Police, fire and mountain rescue crews keep asking us for one thing to hang under their multicopter at night: a steadied camera with a searchlight that always looks where the camera looks. So it's a three-axis drone camera gimbal. It needs yaw of 150° each way, roll of 45° each way, and pitch from 90° down to 45° up, at 100°/s, and it has to hold its aim to ±0.2°. The camera is 1080p with 22x zoom. The light is white and must go in flight from a 5° spot to a 25° flood. Video goes out over Ethernet and onto a memory card that crews can pull without tools.

Every gram costs flight time, so aim for 500 g. At rest it should fit in 135 mm wide, 140 deep and 160 high. Supply is anything from 18 to 72 V, with no more than 15 W drawn with the light on. It works from -10 to 50 °C and in drizzle (no formal rating needed), and it must survive a 5 g landing. No wires on show below the mount, because they catch twigs. Put some of our orange where a crew will spot it in grass. The aircraft has a flat boss, 45 mm across and 10 mm proud of the belly. It has four M4 tapped holes at front, rear, left and right on a 31.5 mm circle, and a 15 mm hole in the middle where the leads come down.

We'll make about 1,000 a year, and I'd like the build cost under 700 dollars with the camera in it. We have the usual instrument-maker's shop: mills, lathes, routers, saws, lasers and a press brake, with outside firms for moulding, casting, extrusion, forging, rubber, plating and circuit boards.

**Design reasoning**

**What the aircraft asks of it**

The gimbal only has to turn its own camera and lamp, so the motors should carry balance errors and not weight. I budget 267 g for the pod, 100 g for the yoke with its motor parts and 94 g for the yaw arm with its own. The load cases are steadying at 1 g, a tilted aircraft, and a 5 g landing.

**1. Camera and lamp side by side**

- The camera recess is 39 mm across, the lamp opening 37.5 mm, and their centres are 45.5 mm apart.
- Stacked, they need 45.5 + 38.3 + 6.6 = 90 mm of pod height. The pod would hang 18 mm lower and the gimbal would be 162 mm high, over the 160 mm limit.
- Side by side, the pod is 102.2 x 54 x 87.5 mm.

**2. Three axes that nearly meet in the pod**

- Yaw is on top, roll behind and pitch across the pod. Roll crosses yaw; pitch lies 7 mm ahead of it.
- A one-sided pitch arm would put 0.267 x 9.81 x 47 = 123 N mm into one hub for each g. I use a U-shaped yoke with a motor on the right and an idler on the left. The idler also lets the harness into the pod.
- The yoke's rear bar lies 49.5 mm from the pitch axis. The pod's rear edge swings at 46.9 mm, which leaves 2.6 mm.
- With full roll and full upward pitch, the bezel passes the yaw cup by about 1 mm, and by less at the stops. The upward stop is therefore only 1.5° past the range; the other stops are 4° past.

**3. Direct drives**

Small gearmotors have backlash that can use up ±0.2°, and they resist being steadied. I use frameless outer-rotor motors without gears.

| Axis | Needed for each g | Rated / peak |
|---|---|---|
| Pitch | 0.267 x 9.81 x 1.5 mm = 0.004 N m | 0.025 / 0.036 N m |
| Roll | 0.367 x 9.81 x 1.5 mm = 0.005 N m | 0.04 / 0.058 N m |
| Yaw | 0.461 x 9.81 x 8 mm = 0.036 N m, sideways only | 0.04 / 0.058 N m |

- The peaks are what one motor gets alone under the 15 W limit. Without it, pitch could give 0.06 N m and the others 0.1 N m.
- Taken as a uniform block, the pod has an inertia of 0.00024 kg m². At its rated 0.025 N m it reaches 100°/s in about 17 ms.
- Yaw is the weak axis, because the arm and yoke put the turning mass an estimated 8 mm behind it. Moving the pod about 461 x 8 / 267 = 14 mm forward would cure that, but would lengthen the yoke and add mass. I keep the offset for now, but it stays open: beyond 0.04 N m / 4.52 N = 8.8 mm, yaw can't hold a sideways 1 g at its rated torque. The offset has to be worked out from the parts' masses, and the pod moved forward if it is more.
- Yaw and roll each run in two 8 x 14 x 4 flanged bearings, 7.3 mm apart between centres. With yoke and pod taken at the pitch axis, roll puts 3.6 N x 64.5 mm / 7.3 mm = 32 N on its front bearing, or 160 N at 5 g. A 5 g jolt from the side is worse at yaw: with the turning mass taken at the roll axis, 22.6 N x 85.3 mm / 7.3 mm = 264 N. Bearings of this size carry roughly 380 N at rest.
- A ring magnet on each shaft is read from beside it, because leads fill the middle at yaw and roll. Twelve bits give 0.09° a step.

**4. A harness that twists**

- Yaw stops at 154°, so the leads can twist and need no slip ring, which would add drag.
- The leads to the pod pass 5.1 mm shaft bores, a duct in the arm and channels in the yoke. Slit PTFE liners protect them where they turn.
- The arm's duct is only 7 mm wide in a 21 mm arm, to keep its torsional stiffness. I estimate the first twisting mode at 45 Hz, still to be tested.

**5. Links and pod**

- Arm and yoke are 7075, milled from plate. At 1,000 a year this avoids two casting dies and allows outer skins of 1.2 mm.
- The cost aim decides the pod's shell. Milled from a block, most of the metal becomes chips. An extruded 6063 tube arrives with 1.4 mm walls, screw ribs and thicker sides, and needs only its ends, faces and openings machined.
- The LED sits on a 28 x 4 mm aluminium wall that leads 3 W into the shell's floor. Over 25.6 mm that costs about 4 K.
- To change the beam, a stepper moves a condenser through 15 mm of travel behind a Fresnel lens.

**6. Soft mount**

- Eight hollow silicone dampers join two 2 mm phenolic laminate plates, 13.5 mm apart. Each carries about 0.55 x 9.81 / 8 = 0.67 N.
- They stand in four pairs astride the diagonals of the plates, which are 97 mm across, so the gimbal resists rocking.
- If the silicone tore or unbuttoned, the gimbal would fall on whoever is below. So two 4 mm posts hang from the upper plate through 8 mm holes in the lower one, and each ends in an 11 mm disc 3 mm below it. Either post can catch the gimbal alone: if the plates stop it within 0.5 mm, the pull is 2 x 5.4 N x 3.5 / 0.5 = 76 N, and the disc's M2 screw breaks at roughly 800 N. Whether the posts stay clear of the lower plate in steady flight is to be tested.

**Making**

- Routed: both plates.
- Milled: yaw housing and rear cover (6061), arm and yoke (7075), chassis (6061, from a T-section). The driver boards' rooms at yaw and roll and the rear cover's pocket have 1.6 mm inside corners for a 3 mm cutter. The yaw housing's stator seat is cut in one clamping with its bearing bore.
- Turned: three shafts, the idler stub and two catch posts (7075); nuts, hub rings, stator carrier and rotor cup (6061).
- Laser-cut 5052 sheet: catch discs, yoke, boss and hub covers; the arm cover and light baffle are also bent.
- Extruded 6063: shell and lamp slide.
- Injection moulded: yaw lid (PC-ABS), roll cap (PA6-GF30), orange bezel (ASA), face plate (PC), Fresnel lens (acrylic). Bezel and face-plate bosses have 0.6° draft.
- Other: moulded silicone dampers, die-cut foam gasket, sawn brass weight, five FR4 boards of three kinds.
- Bought: motors, bearings, magnets, 22x zoom block, video encoder, LED, condenser, stepper, connectors and screws.

**Assembly and service**

1. Bond bearings, stators and magnet rings into their links.
2. Join arm to yaw motor and yoke to roll motor. Close each with wave washer, nut, magnet and driver board, and lay the harness before its covers go on.
3. Set the open shell between the hubs. Fit the idler stub and pitch motor, then bed the idler bearing in epoxy, in line with the motor.
4. Slide in the chassis with lamp and camera from the front. Fit bezel and face plate.
5. Plug the leads into the boards on the rear cover and close the pod.
6. Bond the catch posts into the upper plate. Fit power board, lid, lower plate, dampers and upper plate, then bring the catch discs in from the sides and screw them to the posts. Balance and calibrate.

Four screws open the rear cover for service. The yaw housing blocks a straight driver to the M4 screws, so the upper plate goes onto the aircraft first, the gimbal is buttoned to it, and the catch discs are screwed on last, with thread lock. With the pod pitched 90° down, a straight driver reaches one disc from below, and the other after a quarter turn of yaw. The bonded boss cover and the bedded idler make harness repair slow.

**Check against the brief**

- Travel: met; stops at ±154°, ±49°, 94° down and 46.5° up.
- 100°/s: met by calculation at pitch; yaw and roll are to be tested. Aim within ±0.2°: to be tested.
- 1080p, 22x zoom and Ethernet: met by the bought camera and encoder. 5° spot to 25° flood: to be tested.
- Card without tools: met; it is pressed with a nail and springs out. Its slot stays open to rain, and needs a silicone cover over it that comes off by hand. How that cover holds on the 1.4 mm wall, and leaves room for the card's 1.5 mm push and its way out, has to be worked out.
- 500 g: missed, at an estimated 549 g. What remains is mostly in walls that give stiffness. Will you accept these 49 g at the cost of flight time?
- Size at rest: met, 120.4 x 126 x 144 mm.
- 18 to 72 V: to be tested. Without a limit, brief peaks of 2.4 A at 18 V would put 1.2 A on pins rated 1 A. The power limit in the next line keeps that to 15 / 18 / 2 = 0.42 A.
- 15 W: not shown yet. With all motors at rated torque the inlet would take 0.9 A x 18 V = 16 W, and in brief peaks 2.4 A x 18 V = 43 W. So the controller holds the three motors together to 0.3 A at 12 V. All else takes 1.2 - 3 x 0.14 = 0.78 A, and with a converter of 89% the inlet takes 1.08 x 12 / 0.89 = 14.6 W. The 89% is assumed, and below 1.08 x 12 / 15 = 86% the limit is broken. So the converter has to be measured from 18 to 72 V before release, and the 0.3 A lowered if it falls short. Holding the motors back costs peak torque, and leaves 85% of the rated torque when all three motors need it at once, so the aim has to be tested with it.
- -10 to 50 °C and drizzle: the temperatures are to be tested; drizzle is missed while the card slot is open. Kerbs round the sockets, gutters and a floor drain lead water away.
- 5 g landing: yaw and roll bearings hold by calculation; the rest is to be tested. A sideways 5 g gives yaw 0.18 N m, beyond its motor, so it may swing to its stop. Whether the stop lugs take that blow must be calculated before release.
- No wires on show below the mount: met.
- Aircraft boss and lead hole: met, with 4.3 mm holes on 31.5 mm and a 17 mm bore.
- Orange: met, on bezel and hub rings.
- 1,000 a year: the processes are chosen for it; output is to be tested in the first batch.
- 700 dollars: not costed. All pieces, bought parts and assembly have to be priced, camera included, before release. The extruded shell and the sheet covers serve it.

The model below still lacks the slot cover, which must be on before the drizzle test. No gimbal may be released without its catch discs and the power limit in its controller.

design.py (build123d, millimetres) builds the pieces and their assembly, and ends with product, the parts list, where each made piece names the folder of its shop programs. Its other words: bodies: what moves as one, the first standing still; joins: how the copies of a body hold; joints: a tree, each at 0 in the pose drawn; holds_by: the pair that keeps a setting, or hand, or load; stops: copies that meet at the end of a range; couples: gears, screws, belts and cables; cables: drawn only; order: each copy with the way it comes from, and how far; show: about six seconds of the product at work; stands: false if it is held, hung or bolted down; mounted: what a wall, door or bench holds; comes_out: pulls right out; yearly: how many are made in a year; spec: the ratings, loads, sizes and flows of such a product; drives: what moves each axis; tools: tool points with their payload. Part 1 of 3:

FILE: design.py
from math import acos, asin, atan2, cos, degrees, hypot, radians, sin, sqrt, tan

from build123d import *


# Axes. Yaw is the z axis; roll crosses it at AXIS_Z; heights of the arm and base count from there.
AXIS_Z = 26.5
PITCH_Y = -7
YAW_RANGE, ROLL_RANGE, PITCH_UP, PITCH_DOWN = 150, 45, 45, 90
OVERTRAVEL, OVERTRAVEL_UP = 4, 1.5  # from the end of the range to the stop; upward less, so that the bezel clears the yaw cup

# Shop sizes
M16, M16_CLEAR, M16_SUNK, M16_SPOT, M16_HEAD = 1.6, 1.8, 3.6, 3.6, 3
M2, M2_CLEAR, M2_SUNK, M2_SPOT = 2, 2.2, 4.5, 4.4
BOND = 0.04  # play of a bonded round seat
LEAD_IN = 0.3
PILOT_PLAY, JOURNAL_PLAY, PRESS = 0.02, 0.02, 0.02
GRIP = 0.04  # by so much a plug, card or bush is wider than its socket
CORNER = 1.6  # inside corners that a 3 mm cutter leaves
COVER_T, COVER_PLAY, REGISTER_PLAY = 0.6, 0.15, 0.1
FILM = 0.05  # a bonded cover's rebate is deeper by its adhesive film, which is left undrawn
COVER_REBATE, COVER_THREAD = COVER_T + FILM, 3.6
SKIN = 1.2

# Direct drives. Heights count from the floor of the rotor's cup toward the driver board
DRUM_D = 38
SHAFT_D, SHAFT_BORE, SHAFT_END = 8, 5.1, 17.4  # a plug of the harness passes the bore lengthwise
SPIGOT_L, SHAFT_FLARE = 1.4, 0.6
FLANGE_D, FLANGE_T, FLANGE_PCD = 18.5, 1.6, 14
FLANGE_ANGLES = (45, 135, 225, 315)
SHOULDER_D = 9
BEARING_D, BEARING_W, BEARING_RIM = 14, 4, 0.8  # MF148ZZ at yaw and roll, whose loads overhang
PITCH_BEARING_D, PITCH_BEARING_W = 12, 3.5  # MF128ZZ
BEARING_AT, SEAT_PLAY = 2, 0.02  # the outer rings sit in retaining compound
TUBE_WALL, TUBE_STEP = 1, 1
TUBE_START = BEARING_AT + BEARING_RIM
WEB_AT, WEB_TOP = 11, 12.5
WASHER_AT, WASHER_H = WEB_TOP + BEARING_RIM, 0.6
NUT_AT = WASHER_AT + WASHER_H
NUT_THREAD, NUT_PITCH, RELIEF_D, RELIEF_W = 7, 0.5, 6.3, 0.9
NUT_D, NUT_FLATS, NUT_RIM_D, NUT_RIM, NUT_L = 10, 9, 11.5, 0.5, SHAFT_END - NUT_AT
MAGNET_D, MAGNET_H = 13.6, NUT_L - NUT_RIM
STACK_AT, RING_AT = 3.3, 3
STATOR_D, PITCH_STATOR_D, STATOR_H, PITCH_STATOR_H = 28, 24, 6, 5
RING_D, PITCH_RING_D = 33, 30
AIR_GAP, BACK_IRON, COIL_END = 0.25, 1.35, 1.2
STATOR_TOOTH_W = 2.2
RING_LEDGE = 1.5
LINER_BORE, LINER_WALL = 4.72, 0.25  # PTFE sleeving AWG 5, light wall, 0.12 over the shafts' bore
LINER_L, STUB_LINER_L, LINER_PROUD = 19, 9.5, 0.4  # it stands proud where the leads turn
GROMMET_BORE, GROMMET_L = 2, 2
WAY_W, WAY_FLOOR = 6, 1.5  # cable slot behind a cup's floor

# Driver board, the same at all three motors
DRIVER_AT, DRIVER_T, DRIVER_D, DRIVER_BORE = 13.5, 0.8, 32.6, 14.4
DRIVER_TOP = DRIVER_AT + DRIVER_T
PAD_R, PAD_W, PAD_ANGLES = 14, 4.4, (30, 150, 270)
NOTCH_R, NOTCH_W = 14, 7
SENSOR_R, SENSOR_ANGLE = 9.7, 45
LEAD_R, LEAD_ANGLE, LEAD_D = 11, 226, 3
BUS_IN_R, BUS_OUT_R, BUS_OUT_ANGLE = 11.3, 12.4, 355
PHASE_R, PHASE_ANGLE = 11.7, 198
SOCKET_PITCH, SOCKET_L, SOCKET_H, WIRE_H = 1.2, 4.5, 1.55, 0.9  # Molex Pico-EZmate
FINE_PITCH, FINE_L, FINE_H, FINE_WALL, FINE_PROUD = 0.8, 2.7, 1.75, 0.25, 1.2  # JST SUR, side entry

# Yaw arm
CUP_Z, CUP_TOP, ARM_TOP = 70, 82, 78.5
ARM_W, ARM_FRONT, ARM_BACK, ARM_SLOPE = 21, 53.3, 61.3, 30
OUTER_KNEE, OUTER_RADII = 47.6, (16, 15)
INNER_KNEE, INNER_RADII = 42.5, (6, 8)
YAW_FLOOR, ROLL_FLOOR = 74, 46.2
LUG_INSIDE, LUG_R, LUG_TOP, LUG_BLEND = 16.9, 18, 84.4, 0.8  # stop lugs on the cup and in the housing's skirt
LUG_ANGLE = (180 - YAW_RANGE - OVERTRAVEL) / 2
FLUTE_DEPTH, FLUTE_R = 0.7, 3
ARM_FLUTE_W, ARM_FLUTE_FROM, ARM_FLUTE_TO = 13.6, 29, 29
DUCT_W, DUCT_END_R, DUCT_FROM, DUCT_TO = 7, 12.5, 30, 30  # no wider than the harness, so that the arm stays stiff in torsion
ARM_COVER_W, ARM_COVER_FROM, ARM_COVER_TO, ARM_COVER_R = 17.8, -9, 17.5, 2.5
ARM_COVER_SCREWS = tuple((x, y) for x in (-6.2, 6.2) for y in (11, 34))
ROLL_BORE, ROLL_ROOM_D = 33.8, 34.6
GATE_W, GATE_FROM, GATE_TO = DUCT_W, 14.3, 32  # opening from the duct into the roll housing
TOOTH_TIP, TOOTH_ANGLE = 51.6, 6  # roll stop
CAP_D, CAP_RIM, CAP_TOP_D, CAP_H, CAP_POST_D, CAP_SEAT = 34.4, 0.8, 14, 9.2, 5.6, 1.2  # roll cap
CAP_WALL, CAP_GAP = 1, 0.3

# Yoke
HUB_LEFT, HUB_RIGHT, HUB_PROUD = -62.4, 58, 0.3
YOKE_LEFT, YOKE_RIGHT = -54.6, 48.6
YOKE_FRONT, YOKE_BACK, BOSS_BACK = 42.5, 51.5, 53
YOKE_H, YOKE_OUTER_R, YOKE_INNER_R, YOKE_EDGE = 17, 17, 8, 1
NECK = 21.5  # the rounded edges end this far from a drum's axis, where the cutter's shank stops
YOKE_FLUTE_W, YOKE_FLUTE_FROM, YOKE_FLUTE_TO = 4.2, 27.5, 26
CHANNEL_TOP, CHANNEL_HUB, CHANNEL_BOSS, CHANNEL_R = 7, 15.8, 25.5, 2.05
CHANNEL_GATE = 3  # it is lower where it enters a hub
CHANNEL_WALLS, COVER_LEDGE = (1.4, SKIN + FLUTE_DEPTH), 0.8  # inner and outer
BRIDGE_AT, BRIDGE_T, BRIDGE_SCREW = 27.5, 3.6, 2.4  # a wall across each channel takes a screw of its cover
GROOVE_AT, GROOVE_W, GROOVE_L, GROOVE_TOP = 4.95, 2.1, 9, -3.6  # the leads pass it in a groove
YOKE_COVER_FROM, YOKE_COVER_SCREW = 20, 22.8
BOSS_COVER_L, BOSS_COVER_W, BOSS_COVER_R = 66, 13.4, 3.2
WAY_L, WELL_FROM, WELL_DEPTH = 60, 24, 4.5
STOP_DEPTH, STOP_ANGLE = 1.7, ROLL_RANGE + OVERTRAVEL + TOOTH_ANGLE
HUB_BORE, HUB_SEAT_D, HUB_SEAT = 33.6, 34.6, 1.35
HUB_CAP_D, HUB_CAP_T, HUB_RING_BORE = 30.2, 0.8, 26
HUB_REBATE = HUB_CAP_T + FILM
PITCH_FLOOR, PITCH_LEDGE, STATOR_PASS = 39.5, 51, 24.8
IDLER_WEB, IDLER_BOSS_D, IDLER_BOSS = 2, 15, 3.5
IDLER_SEAT = PITCH_BEARING_D + 0.4  # the idler is bedded in epoxy last, on the line that the pitch motor gives
IDLER_PCD, ACCESS_D = 19, 3.6
PIN_D, PIN_L, PIN_R, PIN_DEPTH, SLOT_W = 2.5, 6, 13.5, 1.3, 3.1  # pitch stop
STUB_FLANGE_D, STUB_FLANGE_T, STUB_HUB_D, STUB_HUB_T, STUB_STEP = 31, 0.6, 22.4, 2.6, 2.2
ROTOR_D, ROTOR_FLOOR, ROTOR_FLANGE_D, ROTOR_FLANGE_T, ROTOR_FLATS = 32.4, 2.5, 39, 2.5, 33
STUB_PLAY = 0.05  # the hard coat on its journal takes up half of this
ROTOR_HUB_D, ROTOR_WEB = 18, 1.2  # the cup's floor is thick only round the shaft's screws
ROTOR_PCD, ROTOR_ANGLES = 34.4, (65, 115, 245, 295)

# Yaw housing and its lid
HOUSING_Z, HOUSING_STEP, EAR_Z, HOUSING_TOP = 82.3, 91.5, 93.5, 98
HOUSING_D, HOUSING_FLANGE_D = 42, 48
EAR_R, EAR_W, EAR_BLEND, EAR_ANGLES = 25, 6, 2.1, (90, 210, 330)
SKIRT_BORE, ROOM_D, POWER_ROOM_D, LID_D = 37.6, 39, 44, 45.4
POWER_Z, POWER_T, POWER_D, POWER_BORE, PILLAR_R = 92.7, 1, 43.4, 6, 18.7
EYE_D, EYE_BORE, EYE_RIM = 8, 4.4, 0.6  # grommet in the power board, which holds the harness clear of the turning shaft
WINDOW_W, WINDOW_Z, WINDOW_TOP, WINDOW_R = 6.6, 86.5, 91.3, 0.8
SILL_X, SLIT_W, SLIT_Z = 19.3, 1, 84  # the sill slopes outward between two slits, which reach lower
LID_Z, LID_T, HOOK_X, HOOK_T, HOOK_W, BARB, CATCH_PLAY = 96.9, 1, 18.2, 0.9, 5.4, 0.7, 0.2
SHUT_OFF = 3.5  # lean of the faces on which a mould's halves meet
PORT_L, PORT_H, PORT_PITCH, PORT_TAB = 3.7, 4.7, 1.25, 1.7  # Molex PicoBlade, top entry
SUPPLY_PORT, SERIAL_PORT, SUPPLY_WAYS, SERIAL_WAYS = (12, -1), (-12, 0), 9, 3
PORT_PLAY, KERB_T, KERB_H, GUTTER_W, GUTTER_DEPTH = 0.25, 0.8, 1, 2, 0.4  # rain runs past the sockets' kerbs and out by the windows
POWER_BUS_Y, POWER_NET_X, POWER_TRUNK_X = 11.3, 8.4, -9

# Damper mount
PLATE_T, PLATE_GAP = 2, 13.5
DAMPER_LONG, DAMPER_SHORT, LOBE_R = 39.3, 21.5, 9.2
SADDLE_R, BAY_R = 13.6, 12.5
LOWER_BAY, LOWER_BAY_W, LOWER_BAY_R = 30.8, 16, 4
UPPER_BORE, LOWER_BORE, MOUNT_D, MOUNT_PCD = 17, 35, 4.3, 31.5  # four M4 screws to the aircraft
PLATE_SPOT = 1
BALL_D, BALL_H, BALL_WALL = 15.7, 9.8, 1.6
DAMPER_NECK, DAMPER_FLANGE_D, DAMPER_FLANGE_T, DAMPER_BORE = 8, 11.7, 2, 5
DAMPER_GROOVE, DAMPER_HOLE = 7, 6.8  # each plate sits tight in a groove of the neck
TIE_D, TIE_HOLES = 2.5, ((19.5, 23.5), (23.5, 19.5))  # for a tie round the aircraft's leads
CATCH_R, CATCH_ANGLES = 36, (135, 315)  # two posts with discs catch the gimbal if the dampers fail
CATCH_D, CATCH_HEAD_D, CATCH_HEAD, CATCH_PASS, CATCH_SLACK = 4, 7, 1, 8, 3
CATCH_DISC_D, CATCH_DISC_T, CATCH_THREAD = 11, 1.5, 4.5
CATCH_L = 2 * PLATE_T + PLATE_GAP + CATCH_SLACK

# Pod. Its pieces count from the middle of its section, in the plane of the pitch axis.
POD_X, POD_W, POD_H, POD_R = -2.9, 102.2, 54, 11.5
POD_DROP = AXIS_Z - POD_H / 2
BEZEL_FRONT, SHELL_FRONT, SHELL_BACK, POD_BACK = -48.5, -40.5, 36, 39
POD_WALL = 1.4
SIDE_WALL, SIDE_PAD_H = 1.8, 21  # machined pads in the side walls seat the pitch rotor and the idler stub
ROOM_W = POD_W - 2 * SIDE_WALL
PORT_AT, PORT_D, RIB_W, PILOT, LUG_W = (44.3, 20), 3.4, 1.4, 1, 5.6  # screw ports on ribs in the corners
FLOOR_Z = POD_WALL - POD_H / 2
PANEL_W, PANEL_FROM, PANEL_TO, PANEL_R, PANEL_DEPTH, PANEL_BORDER = 76, -35, 24.5, 10, 0.5, 3
LABEL_W, LABEL_L, LABEL_R = 64, 64, 8.5  # recess for the rating label under the pod
CARD_X, CARD_W, CARD_L, CARD_T, CARD_SLOT_W, CARD_SLOT = 10, 11, 15, 0.8, 11.8, 1.3  # microSD
CARD_PUSH = 1.5  # pressed in so far with a nail, the card is let go and springs out
DRAIN_D, DRAIN_Y = 1.8, 33.5  # under the card slot
BEZEL_RIM, BEZEL_EDGE, BEZEL_LIP, BEZEL_WALL, BEZEL_LEDGE, DRAFT = 3.3, 2.4, 0.7, 1.7, 1.3, 0.6
LUG_GRIP = 2.2  # under the heads of the corner screws
BEZEL_SEAT = SHELL_FRONT + PILOT - LUG_GRIP
FACE_Y, FACE_T = -47.5, 1.5
FUNNEL_BLEND, FACE_GATE, GATE_PIP_D = FACE_T / 2, (-5, 16), 1.4  # on the plate's back; the gate's pip stands free between lens and funnel
FACE_SCREWS = ((-39, 20), (39, 20), (39, -20))  # from inside, through the bezel
FACE_BOSS_D, FACE_BOSS_L, FACE_PILOT, FACE_LUG_W = 3.6, 4, 1.45, 6.2
LAMP_X, LAMP_D, LENS_RIM_D, LENS_RIM, LENS_RINGS, LENS_FOCUS = -25.5, 37.5, 41, 1.2, 22, 54
CAMERA_X, RECESS_D, RECESS_BORE, RECESS_DEPTH = 20, 39, 31.4, 6.2
GLASS_D, GLASS_Y, GLASS_RIM, GLASS_RISE, BARREL_D = 28, -43.5, 1, 2.5, 30.5
GASKET_D, GASKET_T, GASKET_FITTED = 36, 2, 1.4
BACK_EDGE, BACK_WALL, BACK_SKIN, BOSS_D, BOSS_HOLE = 2, 2.2, 1, 4.4, 3.2
BOARD_Y, BOARD_T = 34.4, 1  # rear face of both boards
VIDEO_W, VIDEO_Z, VIDEO_HOLES, CHIP_W, CHIP_H, CHIP_Z, HEAT_PAD_T = 42, 1.5, 36, 13, 1.3, -3, 1
MAIN_X, MAIN_W, MAIN_H, MAIN_HOLES = -27.5, 29, 42, (23, 36)

# Chassis, zoom block and lamp slide
CHASSIS_X, CHASSIS_FROM, CHASSIS_TO, CHASSIS_T, CHASSIS_BOSS, POST_D = 39.5, -33, 19, 1.2, 3, 5.6
BOSS_SCREWS, WALL_SCREW = ((-36, -29), (36, -29), (36, 5)), (-36, 4)
CHASSIS_SCREWS = (*BOSS_SCREWS, WALL_SCREW)
ZOOM_FOOT, ZOOM_BACK, ZOOM_THREAD = -18, 26, 5.5
ZOOM_SCREWS = tuple((CAMERA_X + x, y) for x in (-10, 10) for y in (-22, 15))
CHASSIS_WINDOWS = (((CAMERA_X, -6.5), 13, 45), ((LAMP_X + 4, -17), 23, 24), ((33, -8.5), 7.2, 19), ((3.5, -7.5), 12, 20))
WALL_Y, WALL_T, WALL_W, WALL_TOP = 2, 4, 28, 10  # it carries the LED, and leads its heat through paste into the shell's floor
SLIDE_Z, ROD_X, ROD_D, ROD_L, ROD_PLAY = -16.5, 11.3, 3, 30, 0.03
SLIDE_L, SLIDE_NUT, SLIDE_RELIEF, FOOT_H, FORK_W = 14, 5, 3.4, 5.4, 3.1
BUFFER_D, BUFFER_T = 5, 0.5
SLIDE_TRAVEL = ROD_L - SLIDE_L - 2 * BUFFER_T
SLIDE_Y = WALL_Y - BUFFER_T - SLIDE_TRAVEL / 2
CONDENSER_D, CONDENSER_RIM, CONDENSER_T, CONDENSER_AT = 18, 2, 8.2, 5  # at the rear it gives a spot of 4 degrees, at the front a flood of 30
MOUNT_RING_D, MOUNT_BORE, MOUNT_FROM, MOUNT_TO, MOUNT_NECK, VANE_L = 20.4, 16.6, 4, 7.5, 8, 4.3
HOME_X, HOME_W, HOME_L, HOME_TAB, HOME_GAP = -7.6, 6, 4, 0.8, 2.4  # the vane cuts its beam 2 mm before the rear stop
HOME_SCREW = (HOME_X, WALL_Y + WALL_T / 2)
LED_D, LED_T, LED_HOLES = 20, 1.6, 15
STEPPER_D, STEPPER_L, STEPPER_HOLES, STEPPER_PILOT, STEPPER_EAR = 10, 10, 14, 4, 0.6
LEAD_SCREW_D, LEAD_SCREW_L, LEAD = 3, 25, 0.5
BAFFLE_X, BAFFLE_T, BAFFLE_FROM, BAFFLE_TO, BAFFLE_TOP, BAFFLE_FOOT = -1.5, 0.5, -44.3, -8, 21.5, 7
BAFFLE_SCREWS = ((-5.5, -29), (-5.5, -13))
BAFFLE_Z = FLOOR_Z + CHASSIS_BOSS
WEIGHT_X, WEIGHT_Z, WEIGHT_W, WEIGHT_H, WEIGHT_L, WEIGHT_HOLES, WEIGHT_SEAT = -45.5, 3.5, 6, 25, 7.5, 10, 0.6
WEIGHT_Y = POD_BACK - BACK_SKIN - WEIGHT_SEAT


def polar(radius, angle):
    return radius * cos(radians(angle)), radius * sin(radians(angle))


def ring_of(radius, angles):
    return [polar(radius, a) for a in angles]


def corners(x, y):
    return [(x, y), (-x, y), (-x, -y), (x, -y)]


def at_z(z):
    return Plane.XY.offset(z)


def at_y(y):
    """Sketch x is x, sketch y is z, and it faces the front."""
    return Plane.XZ.offset(-y)


def at_x(x):
    """Sketch x is y, sketch y is z, and it faces right."""
    return Plane.YZ.offset(x)


YAW_MOTOR = at_z(YAW_FLOOR)
ROLL_MOTOR = Plane((0, ROLL_FLOOR, 0), x_dir=(-1, 0, 0), z_dir=(0, 1, 0))
PITCH_MOTOR = Plane((PITCH_FLOOR, PITCH_Y, 0), x_dir=(0, 0, -1), z_dir=(1, 0, 0))


# Sketches that several pieces share

def discs(diameter, points=((0, 0),)):
    with BuildSketch() as sketch:
        with Locations(*points):
            Circle(diameter / 2)
    return sketch.sketch


def rounded(width, height, radius, centre=(0, 0)):
    with BuildSketch() as sketch:
        with Locations(centre):
            RectangleRounded(width, height, radius)
    return sketch.sketch


def block(x0, x1, y0, y1):
    with BuildSketch() as sketch:
        with Locations(((x0 + x1) / 2, (y0 + y1) / 2)):
            Rectangle(abs(x1 - x0), abs(y1 - y0))
    return sketch.sketch


def sector(inner, outer, middle, half_angle):
    with BuildSketch() as sketch:
        with BuildLine():
            arcs = [CenterArc((0, 0), r, middle - half_angle, 2 * half_angle) for r in (inner, outer)]
            Line(arcs[0] @ 0, arcs[1] @ 0)
            Line(arcs[0] @ 1, arcs[1] @ 1)
        make_face()
    return sketch.sketch


def sharp_corners(sketch):
    """The vertices at which two edges don't run into each other."""
    def ways(v):
        return [e % (0 if (e @ 0 - Vector(v)).length < 1e-5 else 1) for e in sketch.edges() if not e.is_closed and e.distance_to(v) < 1e-5]
    return [v for v in sketch.vertices() if len(w := ways(v)) == 2 and w[0].cross(w[1]).length > 1e-3]


def round_corners(radius):
    """Rounds the corners of the room that is being sketched, as a cutter of that radius leaves them."""
    offset(amount=-radius)
    offset(amount=radius)


def lobed_room(diameter, reach):
    """A round room with three screw pads that stand in from its wall."""
    with BuildSketch() as sketch:
        Circle(diameter / 2)
        for angle in PAD_ANGLES:
            with Locations(polar(reach + 5, angle)):
                SlotCenterToCenter(10, PAD_W, rotation=angle, mode=Mode.SUBTRACT)
        round_corners(CORNER)
    return sketch.sketch


def drum(width, length, angles, centre=(0, 0)):
    """A motor drum with the necks of the links that leave it."""
    with BuildSketch() as sketch:
        Circle(DRUM_D / 2)
        for angle in angles:
            Rectangle(length, width, rotation=angle, align=(Align.MIN, Align.CENTER))
        fillet([v for v in sharp_corners(sketch) if abs(hypot(v.X, v.Y) - DRUM_D / 2) < 1e-4], CORNER)
    return Pos(*centre) * sketch.sketch


def section(points):
    """A half section to revolve about z, from (diameter, z) points."""
    with BuildSketch(Plane.XZ) as sketch:
        with BuildLine():
            Polyline([(d / 2, z) for d, z in points], close=True)
        make_face()
    return sketch.sketch


def flute(path, width, across):
    """The room that a shallow flute takes; its floor, with round ends, follows the path."""
    half = width / 2
    with BuildSketch() as profile:
        with BuildLine():
            Polyline((half + FLUTE_R, FLUTE_R), (0, FLUTE_R), (0, 0), (half, 0))
            RadiusArc((half, 0), (half + FLUTE_R, FLUTE_R), -FLUTE_R)
        make_face()
    ends = [Plane(path @ t, x_dir=across, z_dir=path % t) for t in (0, 1)]
    whole = profile.face() + mirror(profile.face(), Plane.YZ)
    with BuildPart() as room:
        sweep(ends[0] * whole, path)
        for end, turn in zip(ends, (180, -180)):
            add(Solid.revolve(end * profile.face(), abs(turn), Axis(end.origin, end.y_dir * turn)))
    return room.part


# Damper mount

def damper_places():
    return corners(DAMPER_LONG, DAMPER_SHORT) + corners(DAMPER_SHORT, DAMPER_LONG)


def plate_outline(round_bays):
    """Four forked arms; the bays between them are round, or flat at the bottom."""
    lobe = Vector(DAMPER_LONG, DAMPER_SHORT)
    half_fork = (DAMPER_LONG - DAMPER_SHORT) / sqrt(2)
    saddle_at = (DAMPER_LONG + DAMPER_SHORT) / sqrt(2) + sqrt((LOBE_R + SADDLE_R) ** 2 - half_fork ** 2)
    tip = lobe + (Vector(polar(saddle_at, 45)) - lobe).normalized() * LOBE_R
    diagonal = Plane((0, 0, 0), z_dir=(1, -1, 0))
    with BuildSketch() as sketch:
        with BuildLine():
            if round_bays:
                bay = Vector(DAMPER_LONG - sqrt((LOBE_R + BAY_R) ** 2 - DAMPER_SHORT ** 2), 0)
                root = lobe + (bay - lobe).normalized() * LOBE_R
                RadiusArc(bay - Vector(BAY_R, 0), root, BAY_R)
            else:
                heel = Vector(LOWER_BAY, LOWER_BAY_W / 2) - lobe
                root = lobe + Vector(polar(LOBE_R, degrees(atan2(heel.Y, heel.X) + acos(LOBE_R / heel.length))))
                FilletPolyline((LOWER_BAY, 0), lobe + heel, root, radius=LOWER_BAY_R)
            ThreePointArc(root, lobe + Vector(LOBE_R, 0), tip)
            mirror(about=diagonal)
            ThreePointArc(tip, polar(saddle_at - SADDLE_R, 45), (tip.Y, tip.X))
            mirror(about=Plane.YZ)
            mirror(about=Plane.XZ)
        make_face()
        with Locations(*damper_places()):
            Circle(DAMPER_HOLE / 2, mode=Mode.SUBTRACT)
    return sketch.sketch


def make_upper_plate():
    with BuildPart() as plate:
        extrude(plate_outline(True), PLATE_T, dir=(0, 0, 1))
        Hole(UPPER_BORE / 2)
        with PolarLocations(MOUNT_PCD / 2, 4):
            Hole(MOUNT_D / 2)
        with Locations(*ring_of(CATCH_R, CATCH_ANGLES)):
            Hole(CATCH_D / 2)
    return plate.part


def make_lower_plate():
    with BuildPart() as plate:
        extrude(plate_outline(False), PLATE_T, dir=(0, 0, 1))
        Hole(LOWER_BORE / 2)
        with Locations(*TIE_HOLES):
            Hole(TIE_D / 2)
        with Locations(*ring_of(CATCH_R, CATCH_ANGLES)):
            Hole(CATCH_PASS / 2)
        with Locations(at_z(PLATE_T)), Locations(*ring_of(EAR_R, EAR_ANGLES)):
            CounterBoreHole(M2_CLEAR / 2, M2_SPOT / 2, PLATE_SPOT)
    return plate.part


def make_catch_post():
    """Hangs from the upper plate through the lower one. Its origin is under its head."""
    with BuildPart() as post:
        extrude(discs(CATCH_HEAD_D), CATCH_HEAD)
        extrude(discs(CATCH_D - BOND), -CATCH_L)
        extrude(at_z(-CATCH_L) * discs(M2), CATCH_THREAD, mode=Mode.SUBTRACT)
    return post.part


def make_catch_disc():
    with BuildPart() as disc:
        extrude(discs(CATCH_DISC_D), CATCH_DISC_T)
        Hole(M2_CLEAR / 2)
    return disc.part


def damper_room():
    """The bore and the hollow of a damper."""
    end = PLATE_GAP / 2 + PLATE_T + DAMPER_FLANGE_T
    with BuildSketch(Plane.XZ) as sketch:
        with BuildLine():
            mouth = BALL_H / 2 - BALL_WALL + 0.2
            Polyline((DAMPER_BORE / 2, mouth), (DAMPER_BORE / 2, end), (0, end), (0, -end), (DAMPER_BORE / 2, -end), (DAMPER_BORE / 2, -mouth))
            ThreePointArc((DAMPER_BORE / 2, -mouth), (BALL_D / 2 - BALL_WALL, 0), (DAMPER_BORE / 2, mouth))
        make_face()
    return sketch.sketch


def make_damper():
    neck, groove, flange = DAMPER_NECK / 2, DAMPER_GROOVE / 2, DAMPER_FLANGE_D / 2
    seat = PLATE_GAP / 2 + PLATE_T
    end = seat + DAMPER_FLANGE_T
    with BuildPart() as damper:
        with BuildSketch(Plane.XZ) as outline:
            with BuildLine():
                Polyline((0, end), (flange, end), (flange, seat), (groove, seat), (groove, PLATE_GAP / 2), (neck, PLATE_GAP / 2), (neck, BALL_H / 2))
                mirror(about=Plane.XZ)
                ThreePointArc((neck, BALL_H / 2), (BALL_D / 2, 0), (neck, -BALL_H / 2))
                Line((0, end), (0, -end))
            make_face()
            fillet([v for v in outline.vertices() if abs(abs(v.Y) - BALL_H / 2) < 1e-4], 0.8)
            fillet([v for v in outline.vertices() if v.X > neck and abs(v.Y) > seat + 1], 0.5)
        revolve(axis=Axis.Z)
        revolve(damper_room(), Axis.Z, mode=Mode.SUBTRACT)
    return damper.part


# The two halves of a direct drive, as they are cut into the links

def tube_sizes(bearing):
    """The diameters of a stator's seat and of the step behind it."""
    return bearing + 2 * TUBE_WALL, bearing + 2 * (TUBE_WALL + TUBE_STEP)


def stator_tube(bearing=BEARING_D, stack=STATOR_H):
    """The tube that carries a stator outside and two flanged bearings inside."""
    seat, step = tube_sizes(bearing)
    with BuildPart() as tube:
        revolve(section([(0, TUBE_START), (seat - BOND - 2 * LEAD_IN, TUBE_START), (seat - BOND, TUBE_START + LEAD_IN),
                         (seat - BOND, STACK_AT + stack), (step, STACK_AT + stack), (step, WEB_TOP), (0, WEB_TOP)]), Axis.Z)
    return tube.part


def stator_holes(bearing=BEARING_D):
    """The bearing bore through the tube, and the way of the phase leads."""
    bore = bearing + SEAT_PLAY
    with BuildPart() as holes:
        revolve(section([(0, TUBE_START), (bore + LEAD_IN, TUBE_START), (bore, TUBE_START + LEAD_IN / 2), (bore, WEB_TOP - LEAD_IN / 2),
                         (bore + LEAD_IN, WEB_TOP), (0, WEB_TOP)]), Axis.Z)
        extrude(at_z(WEB_AT) * discs(LEAD_D, [polar(LEAD_R, LEAD_ANGLE)]), WEB_TOP - WEB_AT)
    return holes.part


def rotor_room(ring_d, rim, floor):
    """The seat of a magnet ring, and the pilot bore and tapped holes of the shaft."""
    clear = ring_d - 2 * RING_LEDGE
    with BuildPart() as room:
        revolve(section([(0, -floor), (SHAFT_D, -floor), (SHAFT_D, -LEAD_IN), (SHAFT_D + 2 * LEAD_IN, 0), (clear, 0), (clear, RING_AT),
                         (ring_d, RING_AT), (ring_d, rim - LEAD_IN), (ring_d + 2 * LEAD_IN, rim), (0, rim)]), Axis.Z)
        extrude(discs(M16, ring_of(FLANGE_PCD / 2, FLANGE_ANGLES)), -floor)
    return room.part


# Base

def housing_outline():
    with BuildSketch() as sketch:
        Circle(HOUSING_FLANGE_D / 2)
        with Locations(*ring_of(EAR_R, EAR_ANGLES)):
            Circle(EAR_W / 2)
        fillet(sharp_corners(sketch), EAR_BLEND)
    return sketch.sketch


def skirt_room():
    """The room under the web, less the stop lug at the back."""
    with BuildSketch() as sketch:
        Circle(SKIRT_BORE / 2)
        add(sector(LUG_INSIDE, SKIRT_BORE, 90, LUG_ANGLE), mode=Mode.SUBTRACT)
        fillet([v for v in sharp_corners(sketch) if hypot(v.X, v.Y) > LUG_R], LUG_BLEND)
    return sketch.sketch


SLIT_X, SLIT_Y = HOUSING_D / 2 - SLIT_W / 2, (WINDOW_W - SLIT_W) / 2


def window_sill():
    """The slope under a window, and the slits beside it."""
    sill, foot, run = WINDOW_Z - YAW_FLOOR, SLIT_Z - YAW_FLOOR, HOUSING_D / 2 + 0.5 - SILL_X
    with BuildPart() as room:
        with BuildSketch(Plane.XZ):
            Polygon((SILL_X, sill), (SILL_X + run, sill - run), (SILL_X + run, sill + WINDOW_R), (SILL_X, sill + WINDOW_R), align=None)
        extrude(amount=WINDOW_W / 2, both=True)
        for side in (-1, 1):
            extrude(at_x(SLIT_X - SLIT_W / 2) * block(side * (SLIT_Y - SLIT_W / 2), side * (SLIT_Y + SLIT_W / 2), foot - SLIT_W / 2, sill), 2 * SLIT_W)
    return room.part


def make_yaw_housing():
    """Its origin is the floor of the yaw cup."""
    bottom, step, ears, top, ledge = (z - YAW_FLOOR for z in (HOUSING_Z, HOUSING_STEP, EAR_Z, HOUSING_TOP, POWER_Z))
    with BuildPart() as housing:
        revolve(section([(0, bottom), (HOUSING_D, bottom), (HOUSING_D, step), (HOUSING_FLANGE_D, step), (HOUSING_FLANGE_D, top), (0, top)]), Axis.Z)
        extrude(at_z(bottom) * skirt_room(), WEB_AT - bottom, dir=(0, 0, 1), mode=Mode.SUBTRACT)
        extrude(at_z(ears) * (housing_outline() - discs(HOUSING_FLANGE_D)), top - ears)
        add(stator_tube())
        # rooms of the lid, the power board and the driver board
        extrude(at_z(top) * discs(LID_D), LID_Z - HOUSING_TOP, mode=Mode.SUBTRACT)
        extrude(at_z(top) * discs(POWER_ROOM_D), ledge - top, mode=Mode.SUBTRACT)
        extrude(at_z(ledge) * lobed_room(ROOM_D, PAD_R), WEB_TOP - ledge, mode=Mode.SUBTRACT)
        extrude(at_z(ledge) * lobed_room(ROOM_D, PILLAR_R), DRIVER_AT - ledge, mode=Mode.SUBTRACT)
        add(stator_holes(), mode=Mode.SUBTRACT)
        # tapped holes
        extrude(at_z(top) * discs(M2, ring_of(EAR_R, EAR_ANGLES)), ears - top, mode=Mode.SUBTRACT)
        extrude(at_z(ledge) * discs(M16, ring_of(PILLAR_R, PAD_ANGLES)), -BOSS_HOLE, mode=Mode.SUBTRACT)
        extrude(at_z(WEB_AT) * discs(M16, ring_of(PAD_R, PAD_ANGLES)), DRIVER_AT - WEB_AT, mode=Mode.SUBTRACT)
        # windows for the lid's hooks
        window = rounded(WINDOW_W, WINDOW_TOP - WINDOW_Z, WINDOW_R, (0, (WINDOW_TOP + WINDOW_Z) / 2 - YAW_FLOOR))
        for side in (-1, 1):
            extrude(at_x(side * HOOK_X) * window, side * 4, mode=Mode.SUBTRACT)
        with PolarLocations(0, 2):
            add(window_sill(), mode=Mode.SUBTRACT)
    return housing.part


def port_width(ways):
    return PORT_PITCH * ways + 1.75


HOOK_BACK, HOOK_CATCH, HOOK_TIP = HOOK_X + HOOK_T, WINDOW_TOP - CATCH_PLAY - LID_Z, WINDOW_Z + CATCH_PLAY - LID_Z


def hook_slot():
    """A hook's catch is formed through this slot in the lid."""
    rise = LID_T - HOOK_CATCH
    with BuildPart() as slot:
        loft([at_z(HOOK_CATCH + up) * block(HOOK_BACK - up * tan(radians(DRAFT)), HOOK_BACK + BARB + 0.3 + lean, -HOOK_W / 2 - 0.1 - lean, HOOK_W / 2 + 0.1 + lean)
              for up, lean in ((0, 0), (rise, rise * tan(radians(SHUT_OFF))))], ruled=True)
    return slot.part


def make_yaw_lid():
    """Its origin is the middle of its underside."""
    with BuildPart() as hook:
        with BuildSketch(Plane.XZ):
            with BuildLine():
                Polyline((HOOK_X - 0.15, 0), (HOOK_BACK + BARB, 0), (HOOK_BACK + BARB, HOOK_CATCH - 0.6), (HOOK_BACK + 0.05, HOOK_CATCH - 2.6),
                         (HOOK_BACK, HOOK_TIP), (HOOK_X, HOOK_TIP), close=True)
            make_face()
        extrude(amount=HOOK_W, both=True)
        extrude(block(0, LID_D, -HOOK_W / 2, HOOK_W / 2), HOOK_TIP, taper=DRAFT, mode=Mode.INTERSECT)
    with BuildPart() as lid:
        extrude(discs(LID_D - 2 * COVER_PLAY), LID_T)
        with PolarLocations(0, 2):
            add(hook.part)
            add(hook_slot(), mode=Mode.SUBTRACT)
        for side in (-1, 1):
            extrude(at_z(LID_T) * block(side * (LOWER_BORE / 2 - GUTTER_W), side * (HOOK_BACK + BARB / 2), -GUTTER_W / 2, GUTTER_W / 2), -GUTTER_DEPTH, mode=Mode.SUBTRACT)
        for centre, ways in ((SUPPLY_PORT, SUPPLY_WAYS), (SERIAL_PORT, SERIAL_WAYS)):
            length, width = PORT_L + 2 * PORT_PLAY, port_width(ways) + 2 * PORT_PLAY
            extrude(rounded(length + 2 * KERB_T, width + 2 * KERB_T, KERB_T + PORT_PLAY, centre), LID_T + KERB_H)
            extrude(rounded(length, width, PORT_PLAY, centre), LID_T + KERB_H, mode=Mode.SUBTRACT)
    return lid.part


def make_power_board():
    with BuildPart() as board:
        with BuildSketch() as outline:
            Circle(POWER_D / 2)
            with Locations((0, NOTCH_R + 5)):
                RectangleRounded(NOTCH_W, 10, 1, mode=Mode.SUBTRACT)
            with Locations((HOOK_X + 4, 0), (-HOOK_X - 4, 0)):
                RectangleRounded(10, HOOK_W + 1.6, 1, mode=Mode.SUBTRACT)
            Circle(POWER_BORE / 2, mode=Mode.SUBTRACT)
            with Locations(*ring_of(PILLAR_R, PAD_ANGLES)):
                Circle(M16_CLEAR / 2, mode=Mode.SUBTRACT)
        extrude(amount=POWER_T)
    return board.part


def make_driver_board():
    with BuildPart() as board:
        with BuildSketch():
            Circle(DRIVER_D / 2)
            with Locations((0, NOTCH_R + 5)):
                RectangleRounded(NOTCH_W, 10, 0.8, mode=Mode.SUBTRACT)
            Circle(DRIVER_BORE / 2, mode=Mode.SUBTRACT)
            with Locations(polar(LEAD_R, LEAD_ANGLE)):
                Circle(LEAD_D / 2, mode=Mode.SUBTRACT)
            with Locations(*ring_of(PAD_R, PAD_ANGLES)):
                Circle(M16_CLEAR / 2, mode=Mode.SUBTRACT)
        extrude(amount=DRIVER_T)
    return board.part


# Yaw arm

def arm_line(outer, depth, start=0, end=0):
    """The arm's outer or inner contour in (y, z), so deep in the metal, from y = start to z = end."""
    top, knee, back, radii = (ARM_TOP, OUTER_KNEE, ARM_BACK, OUTER_RADII) if outer else (CUP_Z, INNER_KNEE, ARM_FRONT, INNER_RADII)
    shift = -depth if outer else depth
    elbow = top - (back - knee) / tan(radians(ARM_SLOPE))
    with BuildLine() as line:
        FilletPolyline((start, top + shift), (knee + shift * tan(radians(45 - ARM_SLOPE / 2)), top + shift),
                       (back + shift, elbow + shift * tan(radians(ARM_SLOPE / 2))), (back + shift, end), radius=[r + shift for r in radii])
    return line.wire()


def between(first, second):
    """The face between two open lines."""
    with BuildSketch() as sketch:
        with BuildLine():
            add([first, second])
            Line(first @ 0, second @ 0)
            Line(first @ 1, second @ 1)
        make_face()
    return sketch.sketch


def duct_profile():
    """The cable duct in the arm; its ends run out in arcs."""
    floor = arm_line(True, SKIN + FLUTE_DEPTH, DUCT_FROM, DUCT_TO)
    start, end = floor @ 0 - Vector(DUCT_END_R, DUCT_END_R), floor @ 1 - Vector(DUCT_END_R, DUCT_END_R)
    with BuildSketch() as sketch:
        with BuildLine():
            add(floor)
            RadiusArc(start, floor @ 0, DUCT_END_R)
            RadiusArc(floor @ 1, end, DUCT_END_R)
            Line(start, end)
        make_face()
    return sketch.sketch


def yaw_lug():
    return sector(RING_D / 2 + LEAD_IN, LUG_R, 270, LUG_ANGLE)


def roll_tooth():
    return sector(ROLL_BORE / 2, DRUM_D / 2, 270, TOOTH_ANGLE)


def yaw_way():
    return rounded(WAY_W, DUCT_FROM, WAY_W / 2 - 0.5, (0, DUCT_FROM / 2 - SHAFT_D / 2 - 1))


def roll_gate():
    return rounded(GATE_W, GATE_TO - GATE_FROM, CHANNEL_R, (0, (GATE_TO + GATE_FROM) / 2))


def arm_cover_shape(play=0, sunk=0, end_play=0):
    start, end = ARM_COVER_FROM + end_play, ARM_COVER_TO + end_play
    with BuildPart() as cover:
        extrude(at_x(0) * between(arm_line(False, sunk, start, end), arm_line(False, COVER_REBATE, start, end)), ARM_COVER_W / 2 - play, both=True)
        fillet(cover.edges().filter_by(Axis.Z).group_by(Axis.Y)[0] + cover.edges().filter_by(Axis.Y).group_by(Axis.Z)[0], ARM_COVER_R - play)
    return cover.part


def make_yaw_arm():
    """Yaw cup, cranked arm and roll housing. Its origin is where the yaw and roll axes cross."""
    web, web_top, pads = (ROLL_FLOOR + u for u in (WEB_AT, WEB_TOP, DRIVER_AT))
    with BuildPart() as arm:
        extrude(at_x(0) * between(arm_line(False, 0), arm_line(True, 0)), ARM_W / 2, both=True)
        extrude(at_z(CUP_Z) * drum(ARM_W, DRUM_D / 2 + 3, [90]), ARM_TOP - CUP_Z)
        extrude(at_z(CUP_Z) * discs(DRUM_D), CUP_TOP - CUP_Z)
        extrude(at_y(ARM_BACK) * drum(ARM_W, DRUM_D / 2 + 3, [90]), ARM_BACK - ARM_FRONT)
        add(flute(at_x(0) * arm_line(True, FLUTE_DEPTH, ARM_FLUTE_FROM, ARM_FLUTE_TO), ARM_FLUTE_W, (-1, 0, 0)), mode=Mode.SUBTRACT)
        # yaw cup with its stop lug
        add(YAW_MOTOR * rotor_room(RING_D, CUP_TOP - YAW_FLOOR, YAW_FLOOR - CUP_Z), mode=Mode.SUBTRACT)
        extrude(at_z(CUP_TOP) * yaw_lug(), LUG_TOP - CUP_TOP, dir=(0, 0, 1))
        # roll housing with its stop tooth
        extrude(at_y(web) * discs(ROLL_BORE), web - ARM_FRONT, mode=Mode.SUBTRACT)
        add(ROLL_MOTOR * stator_tube())
        extrude(at_y(ARM_BACK) * discs(ROLL_ROOM_D), ARM_BACK - pads, mode=Mode.SUBTRACT)
        extrude(at_y(pads) * lobed_room(ROLL_ROOM_D, PAD_R), pads - web_top, mode=Mode.SUBTRACT)
        add(ROLL_MOTOR * stator_holes(), mode=Mode.SUBTRACT)
        extrude(at_y(pads) * discs(M16, ring_of(PAD_R, PAD_ANGLES)), pads - web, mode=Mode.SUBTRACT)
        extrude(at_y(ARM_FRONT) * roll_tooth(), ARM_FRONT - TOOTH_TIP, dir=(0, -1, 0))
        # cable way from the yaw shaft to the roll driver, and the rebate of its cover
        extrude(at_x(0) * duct_profile(), DUCT_W / 2, both=True, mode=Mode.SUBTRACT)
        extrude(at_z(CUP_Z) * yaw_way(), YAW_FLOOR - WAY_FLOOR - CUP_Z, mode=Mode.SUBTRACT)
        extrude(at_y(ARM_BACK - SKIN - FLUTE_DEPTH) * roll_gate(), ARM_BACK - ARM_FRONT, mode=Mode.SUBTRACT)
        add(arm_cover_shape(), mode=Mode.SUBTRACT)
        extrude(at_z(CUP_Z + COVER_REBATE) * discs(M16, ARM_COVER_SCREWS), COVER_THREAD, mode=Mode.SUBTRACT)
    return arm.part


def make_arm_cover():
    with BuildPart() as cover:
        add(arm_cover_shape(COVER_PLAY, FILM, COVER_REBATE))  # it goes in aslant, so its ends stand back
        extrude(at_z(CUP_Z) * discs(M16_CLEAR, ARM_COVER_SCREWS), COVER_REBATE, mode=Mode.SUBTRACT)
    return cover.part


CAP_EDGE = ARM_BACK - ROLL_FLOOR - DRIVER_TOP


def cap_dome(wall):
    """The half section within the roll cap's outside, so deep in its wall."""
    lean = atan2(CAP_H - CAP_RIM, (CAP_D - CAP_TOP_D) / 2)
    top = CAP_EDGE + CAP_H - wall
    with BuildSketch(Plane.XZ) as sketch:
        with BuildLine():
            Polyline((0, CAP_GAP), (CAP_D / 2 - wall, CAP_GAP), (CAP_D / 2 - wall - 0.02, CAP_EDGE + CAP_RIM - wall * tan(radians(45) - lean / 2)),
                     (CAP_TOP_D / 2 - wall * tan(lean / 2), top), (0, top), close=True)
        make_face()
        fillet(sketch.vertices().group_by(Axis.Y)[-1].sort_by(Axis.X)[-1], 8 - wall)
    return sketch.sketch


def cap_notch():
    with BuildPart() as notch:
        extrude(block(-GATE_W / 2, GATE_W / 2, NOTCH_R, CAP_D / 2 + 1), CAP_EDGE - 0.2)
    return notch.part


def make_roll_cap():
    """Its origin is on the driver board's top face."""
    top = CAP_EDGE + CAP_H
    screws = ring_of(PAD_R, PAD_ANGLES)
    with BuildPart() as outside:
        revolve(cap_dome(0), Axis.Z)
        extrude(discs(CAP_POST_D, screws), CAP_GAP)
    with BuildPart() as room:
        revolve(cap_dome(CAP_WALL), Axis.Z)
        extrude(discs(CAP_POST_D, screws), top, taper=-1, mode=Mode.SUBTRACT)
    with BuildPart() as cap:
        add(outside.part)
        add(room.part, mode=Mode.SUBTRACT)
        extrude(at_z(CAP_SEAT) * discs(M16_SPOT, screws), top, taper=-1, mode=Mode.SUBTRACT)
        extrude(discs(M16_CLEAR, screws), top, mode=Mode.SUBTRACT)
        add(cap_notch(), mode=Mode.SUBTRACT)
    return cap.part


# Yoke

def yoke_plan(outer, depth):
    """All within the yoke's outer or inner contour, so deep in the metal."""
    left, right, back, radius = (HUB_LEFT + HUB_PROUD, HUB_RIGHT - HUB_PROUD, YOKE_BACK, YOKE_OUTER_R) if outer else (YOKE_LEFT, YOKE_RIGHT, YOKE_FRONT, YOKE_INNER_R)
    shift = -depth if outer else depth
    with BuildSketch() as sketch:
        add(block(left - shift, right + shift, PITCH_Y, back + shift))
        fillet(sketch.vertices().group_by(Axis.Y)[-1], radius + shift)
    return sketch.sketch


def yoke_strip(side, walls, start, end, root, radius):
    """The left (-1) or right (1) arm's plan within its walls, from y = start to y = end, and outside x = root."""
    with BuildSketch() as sketch:
        add(yoke_plan(True, walls[1]))
        add(yoke_plan(False, walls[0]), mode=Mode.SUBTRACT)
        add(block(side * root, side * POD_W, start, end), mode=Mode.INTERSECT)
        fillet(sharp_corners(sketch), radius)
    return sketch.sketch


def yoke_channel(side):
    """The cable channel under an arm, from the boss to the bridge."""
    return yoke_strip(side, CHANNEL_WALLS, PITCH_Y + BRIDGE_AT + BRIDGE_T / 2, YOKE_BACK, CHANNEL_BOSS, CHANNEL_R)


def yoke_gate(side):
    """The channel from the bridge into the hub."""
    return yoke_strip(side, CHANNEL_WALLS, PITCH_Y + CHANNEL_HUB, PITCH_Y + BRIDGE_AT - BRIDGE_T / 2, CHANNEL_BOSS, CHANNEL_R)


def yoke_rebate(side, play=0):
    return yoke_strip(side, [wall - COVER_LEDGE + play for wall in CHANNEL_WALLS], PITCH_Y + CHANNEL_HUB + play, YOKE_BACK, YOKE_COVER_FROM + play, CHANNEL_R - play)


def in_the_arm(side, depth):
    """The x that lies so deep behind an arm's inner face."""
    return (YOKE_RIGHT if side > 0 else YOKE_LEFT) + side * depth


def yoke_groove(side):
    return rounded(GROOVE_W, GROOVE_L, 1, (in_the_arm(side, GROOVE_AT), PITCH_Y + BRIDGE_AT))

def yoke_cover_screws(side):
    return [(in_the_arm(side, BRIDGE_SCREW), PITCH_Y + BRIDGE_AT), (side * YOKE_COVER_SCREW, (YOKE_FRONT + YOKE_BACK) / 2)]


def yoke_flute_path(side, depth=FLUTE_DEPTH):
    """The middle line of a flute's floor, from the hub round the corner."""
    x = (HUB_RIGHT if side > 0 else HUB_LEFT) - side * (HUB_PROUD + depth)
    y = YOKE_BACK - depth
    with BuildLine() as line:
        FilletPolyline((x, PITCH_Y + YOKE_FLUTE_FROM), (x, y), (side * YOKE_FLUTE_TO, y), radius=YOKE_OUTER_R - depth)
    return line.wire()


def roll_notch():
    return sector(RING_D / 2 - 1, DRUM_D / 2 + 1, 270, STOP_ANGLE)


def roll_well(side):
    return rounded(WAY_L / 2 - WELL_FROM, WAY_W, CHANNEL_R, (side * (WAY_L / 2 + WELL_FROM) / 2, 0))


def make_yoke():
    """Roll boss, two arms and the pitch hubs. Its origin is where the yaw and roll axes cross."""
    axis = (PITCH_Y, 0)
    bottom = -YOKE_H / 2
    with BuildPart() as yoke:
        extrude(yoke_plan(True, 0), YOKE_H / 2, both=True)
        fillet([e for e in yoke.edges() if abs(e.center().Z) > 1 and e.center().Y > PITCH_Y + 1], YOKE_EDGE)
        extrude(yoke_plan(False, 0), YOKE_H, both=True, mode=Mode.SUBTRACT)
        for inner, outer, side in ((YOKE_LEFT, HUB_LEFT, -1), (YOKE_RIGHT, HUB_RIGHT, 1)):
            extrude(at_x(inner) * drum(YOKE_H, NECK, [0], axis), outer - side * HUB_PROUD - inner)
            extrude(at_x(inner) * discs(DRUM_D, [axis]), outer - inner)
        extrude(at_y(YOKE_BACK) * drum(YOKE_H, NECK, [0, 180]), YOKE_BACK - YOKE_FRONT)
        extrude(at_y(BOSS_BACK) * discs(DRUM_D), BOSS_BACK - YOKE_FRONT)
        for side, face in ((-1, HUB_LEFT), (1, HUB_RIGHT)):
            add(flute(yoke_flute_path(side), YOKE_FLUTE_W, (0, 0, side)), mode=Mode.SUBTRACT)
            extrude(at_x(face) * discs(HUB_SEAT_D, [axis]), -side * HUB_SEAT, mode=Mode.SUBTRACT)
            for roof, room in ((CHANNEL_TOP, yoke_channel), (CHANNEL_GATE, yoke_gate), (GROOVE_TOP, yoke_groove), (bottom + COVER_T, yoke_rebate)):
                extrude(at_z(roof) * room(side), DRUM_D, dir=(0, 0, -1), mode=Mode.SUBTRACT)
            extrude(at_z(bottom + COVER_T) * discs(M16, yoke_cover_screws(side)), COVER_THREAD, mode=Mode.SUBTRACT)
        # roll boss: rotor seat, stop notch and cable way
        add(ROLL_MOTOR * rotor_room(RING_D, BOSS_BACK - ROLL_FLOOR, ROLL_FLOOR - YOKE_FRONT), mode=Mode.SUBTRACT)
        extrude(at_y(BOSS_BACK) * roll_notch(), STOP_DEPTH, dir=(0, -1, 0), mode=Mode.SUBTRACT)
        extrude(at_y(YOKE_FRONT) * rounded(BOSS_COVER_L, BOSS_COVER_W, BOSS_COVER_R), -COVER_REBATE, mode=Mode.SUBTRACT)
        extrude(at_y(YOKE_FRONT) * rounded(WAY_L, WAY_W, CHANNEL_R), YOKE_FRONT + WAY_FLOOR - ROLL_FLOOR, mode=Mode.SUBTRACT)
        for side in (-1, 1):
            extrude(at_y(YOKE_FRONT) * roll_well(side), -WELL_DEPTH, mode=Mode.SUBTRACT)
        # right hub: ledge for the stator carrier
        extrude(at_x(PITCH_LEDGE) * discs(HUB_BORE, [axis]), HUB_RIGHT - PITCH_LEDGE, mode=Mode.SUBTRACT)
        extrude(at_x(YOKE_RIGHT) * discs(STATOR_PASS, [axis]), PITCH_LEDGE - YOKE_RIGHT, mode=Mode.SUBTRACT)
        extrude(PITCH_MOTOR.offset(YOKE_RIGHT - PITCH_FLOOR) * discs(M16, ring_of(PAD_R, PAD_ANGLES)), PITCH_LEDGE - YOKE_RIGHT, mode=Mode.SUBTRACT)
        # left hub: web with the idler's seat, the stop pin and ways for the screwdriver
        left = at_x(YOKE_LEFT) * Pos(*axis)
        extrude(left * Pos(0, 0, -IDLER_WEB) * discs(HUB_BORE), -DRUM_D, mode=Mode.SUBTRACT)
        extrude(left * discs(IDLER_BOSS_D), -IDLER_BOSS)
        extrude(left * discs(IDLER_SEAT), -IDLER_BOSS, mode=Mode.SUBTRACT)
        extrude(left * discs(ACCESS_D, ring_of(IDLER_PCD / 2, FLANGE_ANGLES)), -IDLER_WEB, mode=Mode.SUBTRACT)
        extrude(left * discs(PIN_D - PRESS, [(-PIN_R, 0)]), -IDLER_WEB, mode=Mode.SUBTRACT)
    return yoke.part


def make_left_yoke_cover():
    with BuildPart() as cover:
        extrude(yoke_rebate(-1, COVER_PLAY), COVER_T, dir=(0, 0, 1))
        with Locations(*yoke_cover_screws(-1)):
            Hole(M16_CLEAR / 2)
    return cover.part


def make_right_yoke_cover():
    with BuildPart() as cover:
        extrude(yoke_rebate(1, COVER_PLAY), COVER_T, dir=(0, 0, 1))
        with Locations(*yoke_cover_screws(1)):
            Hole(M16_CLEAR / 2)
    return cover.part


def make_boss_cover():
    with BuildPart() as cover:
        extrude(rounded(BOSS_COVER_L - 2 * COVER_PLAY, BOSS_COVER_W - 2 * COVER_PLAY, BOSS_COVER_R - COVER_PLAY), COVER_T)
    return cover.part


def make_hub_ring():
    """Frames the hub cap. Its origin is in its outer face."""
    outside = HUB_SEAT_D - BOND
    with BuildPart() as ring:
        revolve(section([(HUB_CAP_D, 0), (outside, 0), (outside, LEAD_IN - HUB_SEAT), (outside - LEAD_IN, -HUB_SEAT), (HUB_RING_BORE, -HUB_SEAT),
                         (HUB_RING_BORE, -HUB_REBATE), (HUB_CAP_D, -HUB_REBATE)]), Axis.Z)
    return ring.part


def make_hub_cap():
    with BuildPart() as cap:
        extrude(discs(HUB_CAP_D - 2 * COVER_PLAY), HUB_CAP_T)
    return cap.part


# Turned pieces of the drives

def make_motor_shaft():
    pilot, journal = SHAFT_D - PILOT_PLAY, SHAFT_D - JOURNAL_PLAY
    with BuildPart() as shaft:
        revolve(section([(SHAFT_BORE + 2 * SHAFT_FLARE, -SPIGOT_L), (pilot - 2 * LEAD_IN, -SPIGOT_L), (pilot, LEAD_IN - SPIGOT_L), (pilot, 0),
                         (FLANGE_D, 0), (FLANGE_D, FLANGE_T), (SHOULDER_D, FLANGE_T), (SHOULDER_D, BEARING_AT), (journal, BEARING_AT),
                         (journal, NUT_AT - LEAD_IN / 2), (journal - LEAD_IN, NUT_AT), (RELIEF_D, NUT_AT), (RELIEF_D, NUT_AT + RELIEF_W),
                         (NUT_THREAD, NUT_AT + RELIEF_W), (NUT_THREAD, SHAFT_END - LEAD_IN), (NUT_THREAD - 2 * LEAD_IN, SHAFT_END),
                         (SHAFT_BORE + 2 * LEAD_IN, SHAFT_END), (SHAFT_BORE, SHAFT_END - LEAD_IN), (SHAFT_BORE, SHAFT_FLARE - SPIGOT_L)]), Axis.Z)
        with Locations(at_z(FLANGE_T)), Locations(*ring_of(FLANGE_PCD / 2, FLANGE_ANGLES)):
            CounterSinkHole(M16_CLEAR / 2, M16_SUNK / 2, counter_sink_angle=90)
    return shaft.part


def nut_hexagon():
    with BuildSketch() as sketch:
        RegularPolygon(NUT_FLATS / 2, 6, major_radius=False)
    return sketch.sketch


def make_magnet_nut():
    """Sets the bearings' preload. A 9 mm socket drives it; then the encoder magnet is bonded over the hexagon's turned corners."""
    sleeve = NUT_D - BOND
    with BuildPart() as nut:
        revolve(section([(0, NUT_RIM), (sleeve, NUT_RIM), (sleeve, NUT_L - LEAD_IN), (sleeve - 2 * LEAD_IN, NUT_L), (0, NUT_L)]), Axis.Z)
        extrude(nut_hexagon(), NUT_L, mode=Mode.INTERSECT)
        extrude(discs(NUT_RIM_D), NUT_RIM)
        Hole(NUT_THREAD / 2)
    return nut.part


def make_stator_carrier():
    seat = PITCH_LEDGE - PITCH_FLOOR
    with BuildPart() as carrier:
        extrude(at_z(seat) * discs(HUB_BORE - BOND), WEB_TOP - seat)
        chamfer(carrier.edges().sort_by(Axis.Z)[0], LEAD_IN)
        add(stator_tube(PITCH_BEARING_D, PITCH_STATOR_H))
        extrude(at_z(WEB_TOP) * discs(PAD_W, ring_of(PAD_R, PAD_ANGLES)), DRIVER_AT - WEB_TOP)
        add(stator_holes(PITCH_BEARING_D), mode=Mode.SUBTRACT)
        with Locations(*ring_of(PAD_R, PAD_ANGLES)):
            Hole(M16_CLEAR / 2)
    return carrier.part


ROTOR_RIM = POD_X + ROOM_W / 2 - PITCH_FLOOR


def make_rotor_cup():
    with BuildPart() as cup:
        revolve(section([(0, -ROTOR_FLOOR), (ROTOR_HUB_D, -ROTOR_FLOOR), (ROTOR_HUB_D, -ROTOR_WEB), (ROTOR_D, -ROTOR_WEB),
                         (ROTOR_D, ROTOR_RIM - ROTOR_FLANGE_T), (ROTOR_FLANGE_D, ROTOR_RIM - ROTOR_FLANGE_T), (ROTOR_FLANGE_D, ROTOR_RIM), (0, ROTOR_RIM)]), Axis.Z)
        Box(ROTOR_FLATS, ROTOR_FLANGE_D + 2, 4 * ROTOR_RIM, mode=Mode.INTERSECT)
        add(rotor_room(PITCH_RING_D, ROTOR_RIM, ROTOR_FLOOR), mode=Mode.SUBTRACT)
        extrude(at_z(ROTOR_RIM) * discs(M16, ring_of(ROTOR_PCD / 2, ROTOR_ANGLES)), -ROTOR_FLANGE_T, mode=Mode.SUBTRACT)
    return cup.part


STUB_L = POD_X - ROOM_W / 2 - YOKE_LEFT + IDLER_BOSS + BEARING_RIM


def make_idler_stub():
    """Slides in the idler bearing; its flange closes the stop slot. Its origin is in the face that lies on the pod's wall."""
    pilot, journal = SHOULDER_D - PILOT_PLAY, SHAFT_D - STUB_PLAY
    with BuildPart() as stub:
        revolve(section([(SHAFT_BORE + 2 * SHAFT_FLARE, -STUB_HUB_T), (STUB_HUB_D, -STUB_HUB_T), (STUB_HUB_D, -STUB_FLANGE_T),
                         (STUB_FLANGE_D, -STUB_FLANGE_T), (STUB_FLANGE_D, 0), (pilot, 0), (pilot, STUB_STEP - LEAD_IN),
                         (pilot - 2 * LEAD_IN, STUB_STEP), (journal, STUB_STEP), (journal, STUB_L - LEAD_IN), (journal - 2 * LEAD_IN, STUB_L),
                         (SHAFT_BORE + 2 * SHAFT_FLARE, STUB_L), (SHAFT_BORE, STUB_L - SHAFT_FLARE), (SHAFT_BORE, SHAFT_FLARE - STUB_HUB_T)]), Axis.Z)
        with Locations(*ring_of(IDLER_PCD / 2, FLANGE_ANGLES)):
            Hole(M16 / 2)
    return stub.part


# Pod

def pod_outline(inset=0):
    return rounded(POD_W - 2 * inset, POD_H - 2 * inset, POD_R - inset)


def pod_room(inset=0):
    return pod_outline(POD_WALL + inset)


def less_corners(room, width, radius):
    """The room less a rib or lug round each corner screw."""
    with BuildSketch() as sketch:
        add(room)
        for x, z in corners(*PORT_AT):
            angle = degrees(atan2(z / abs(z), x / abs(x)))
            with Locations(Vector(x, z) + Vector(polar(5, angle))):
                SlotCenterToCenter(10, width, rotation=angle, mode=Mode.SUBTRACT)
        round_corners(radius)
    return sketch.sketch
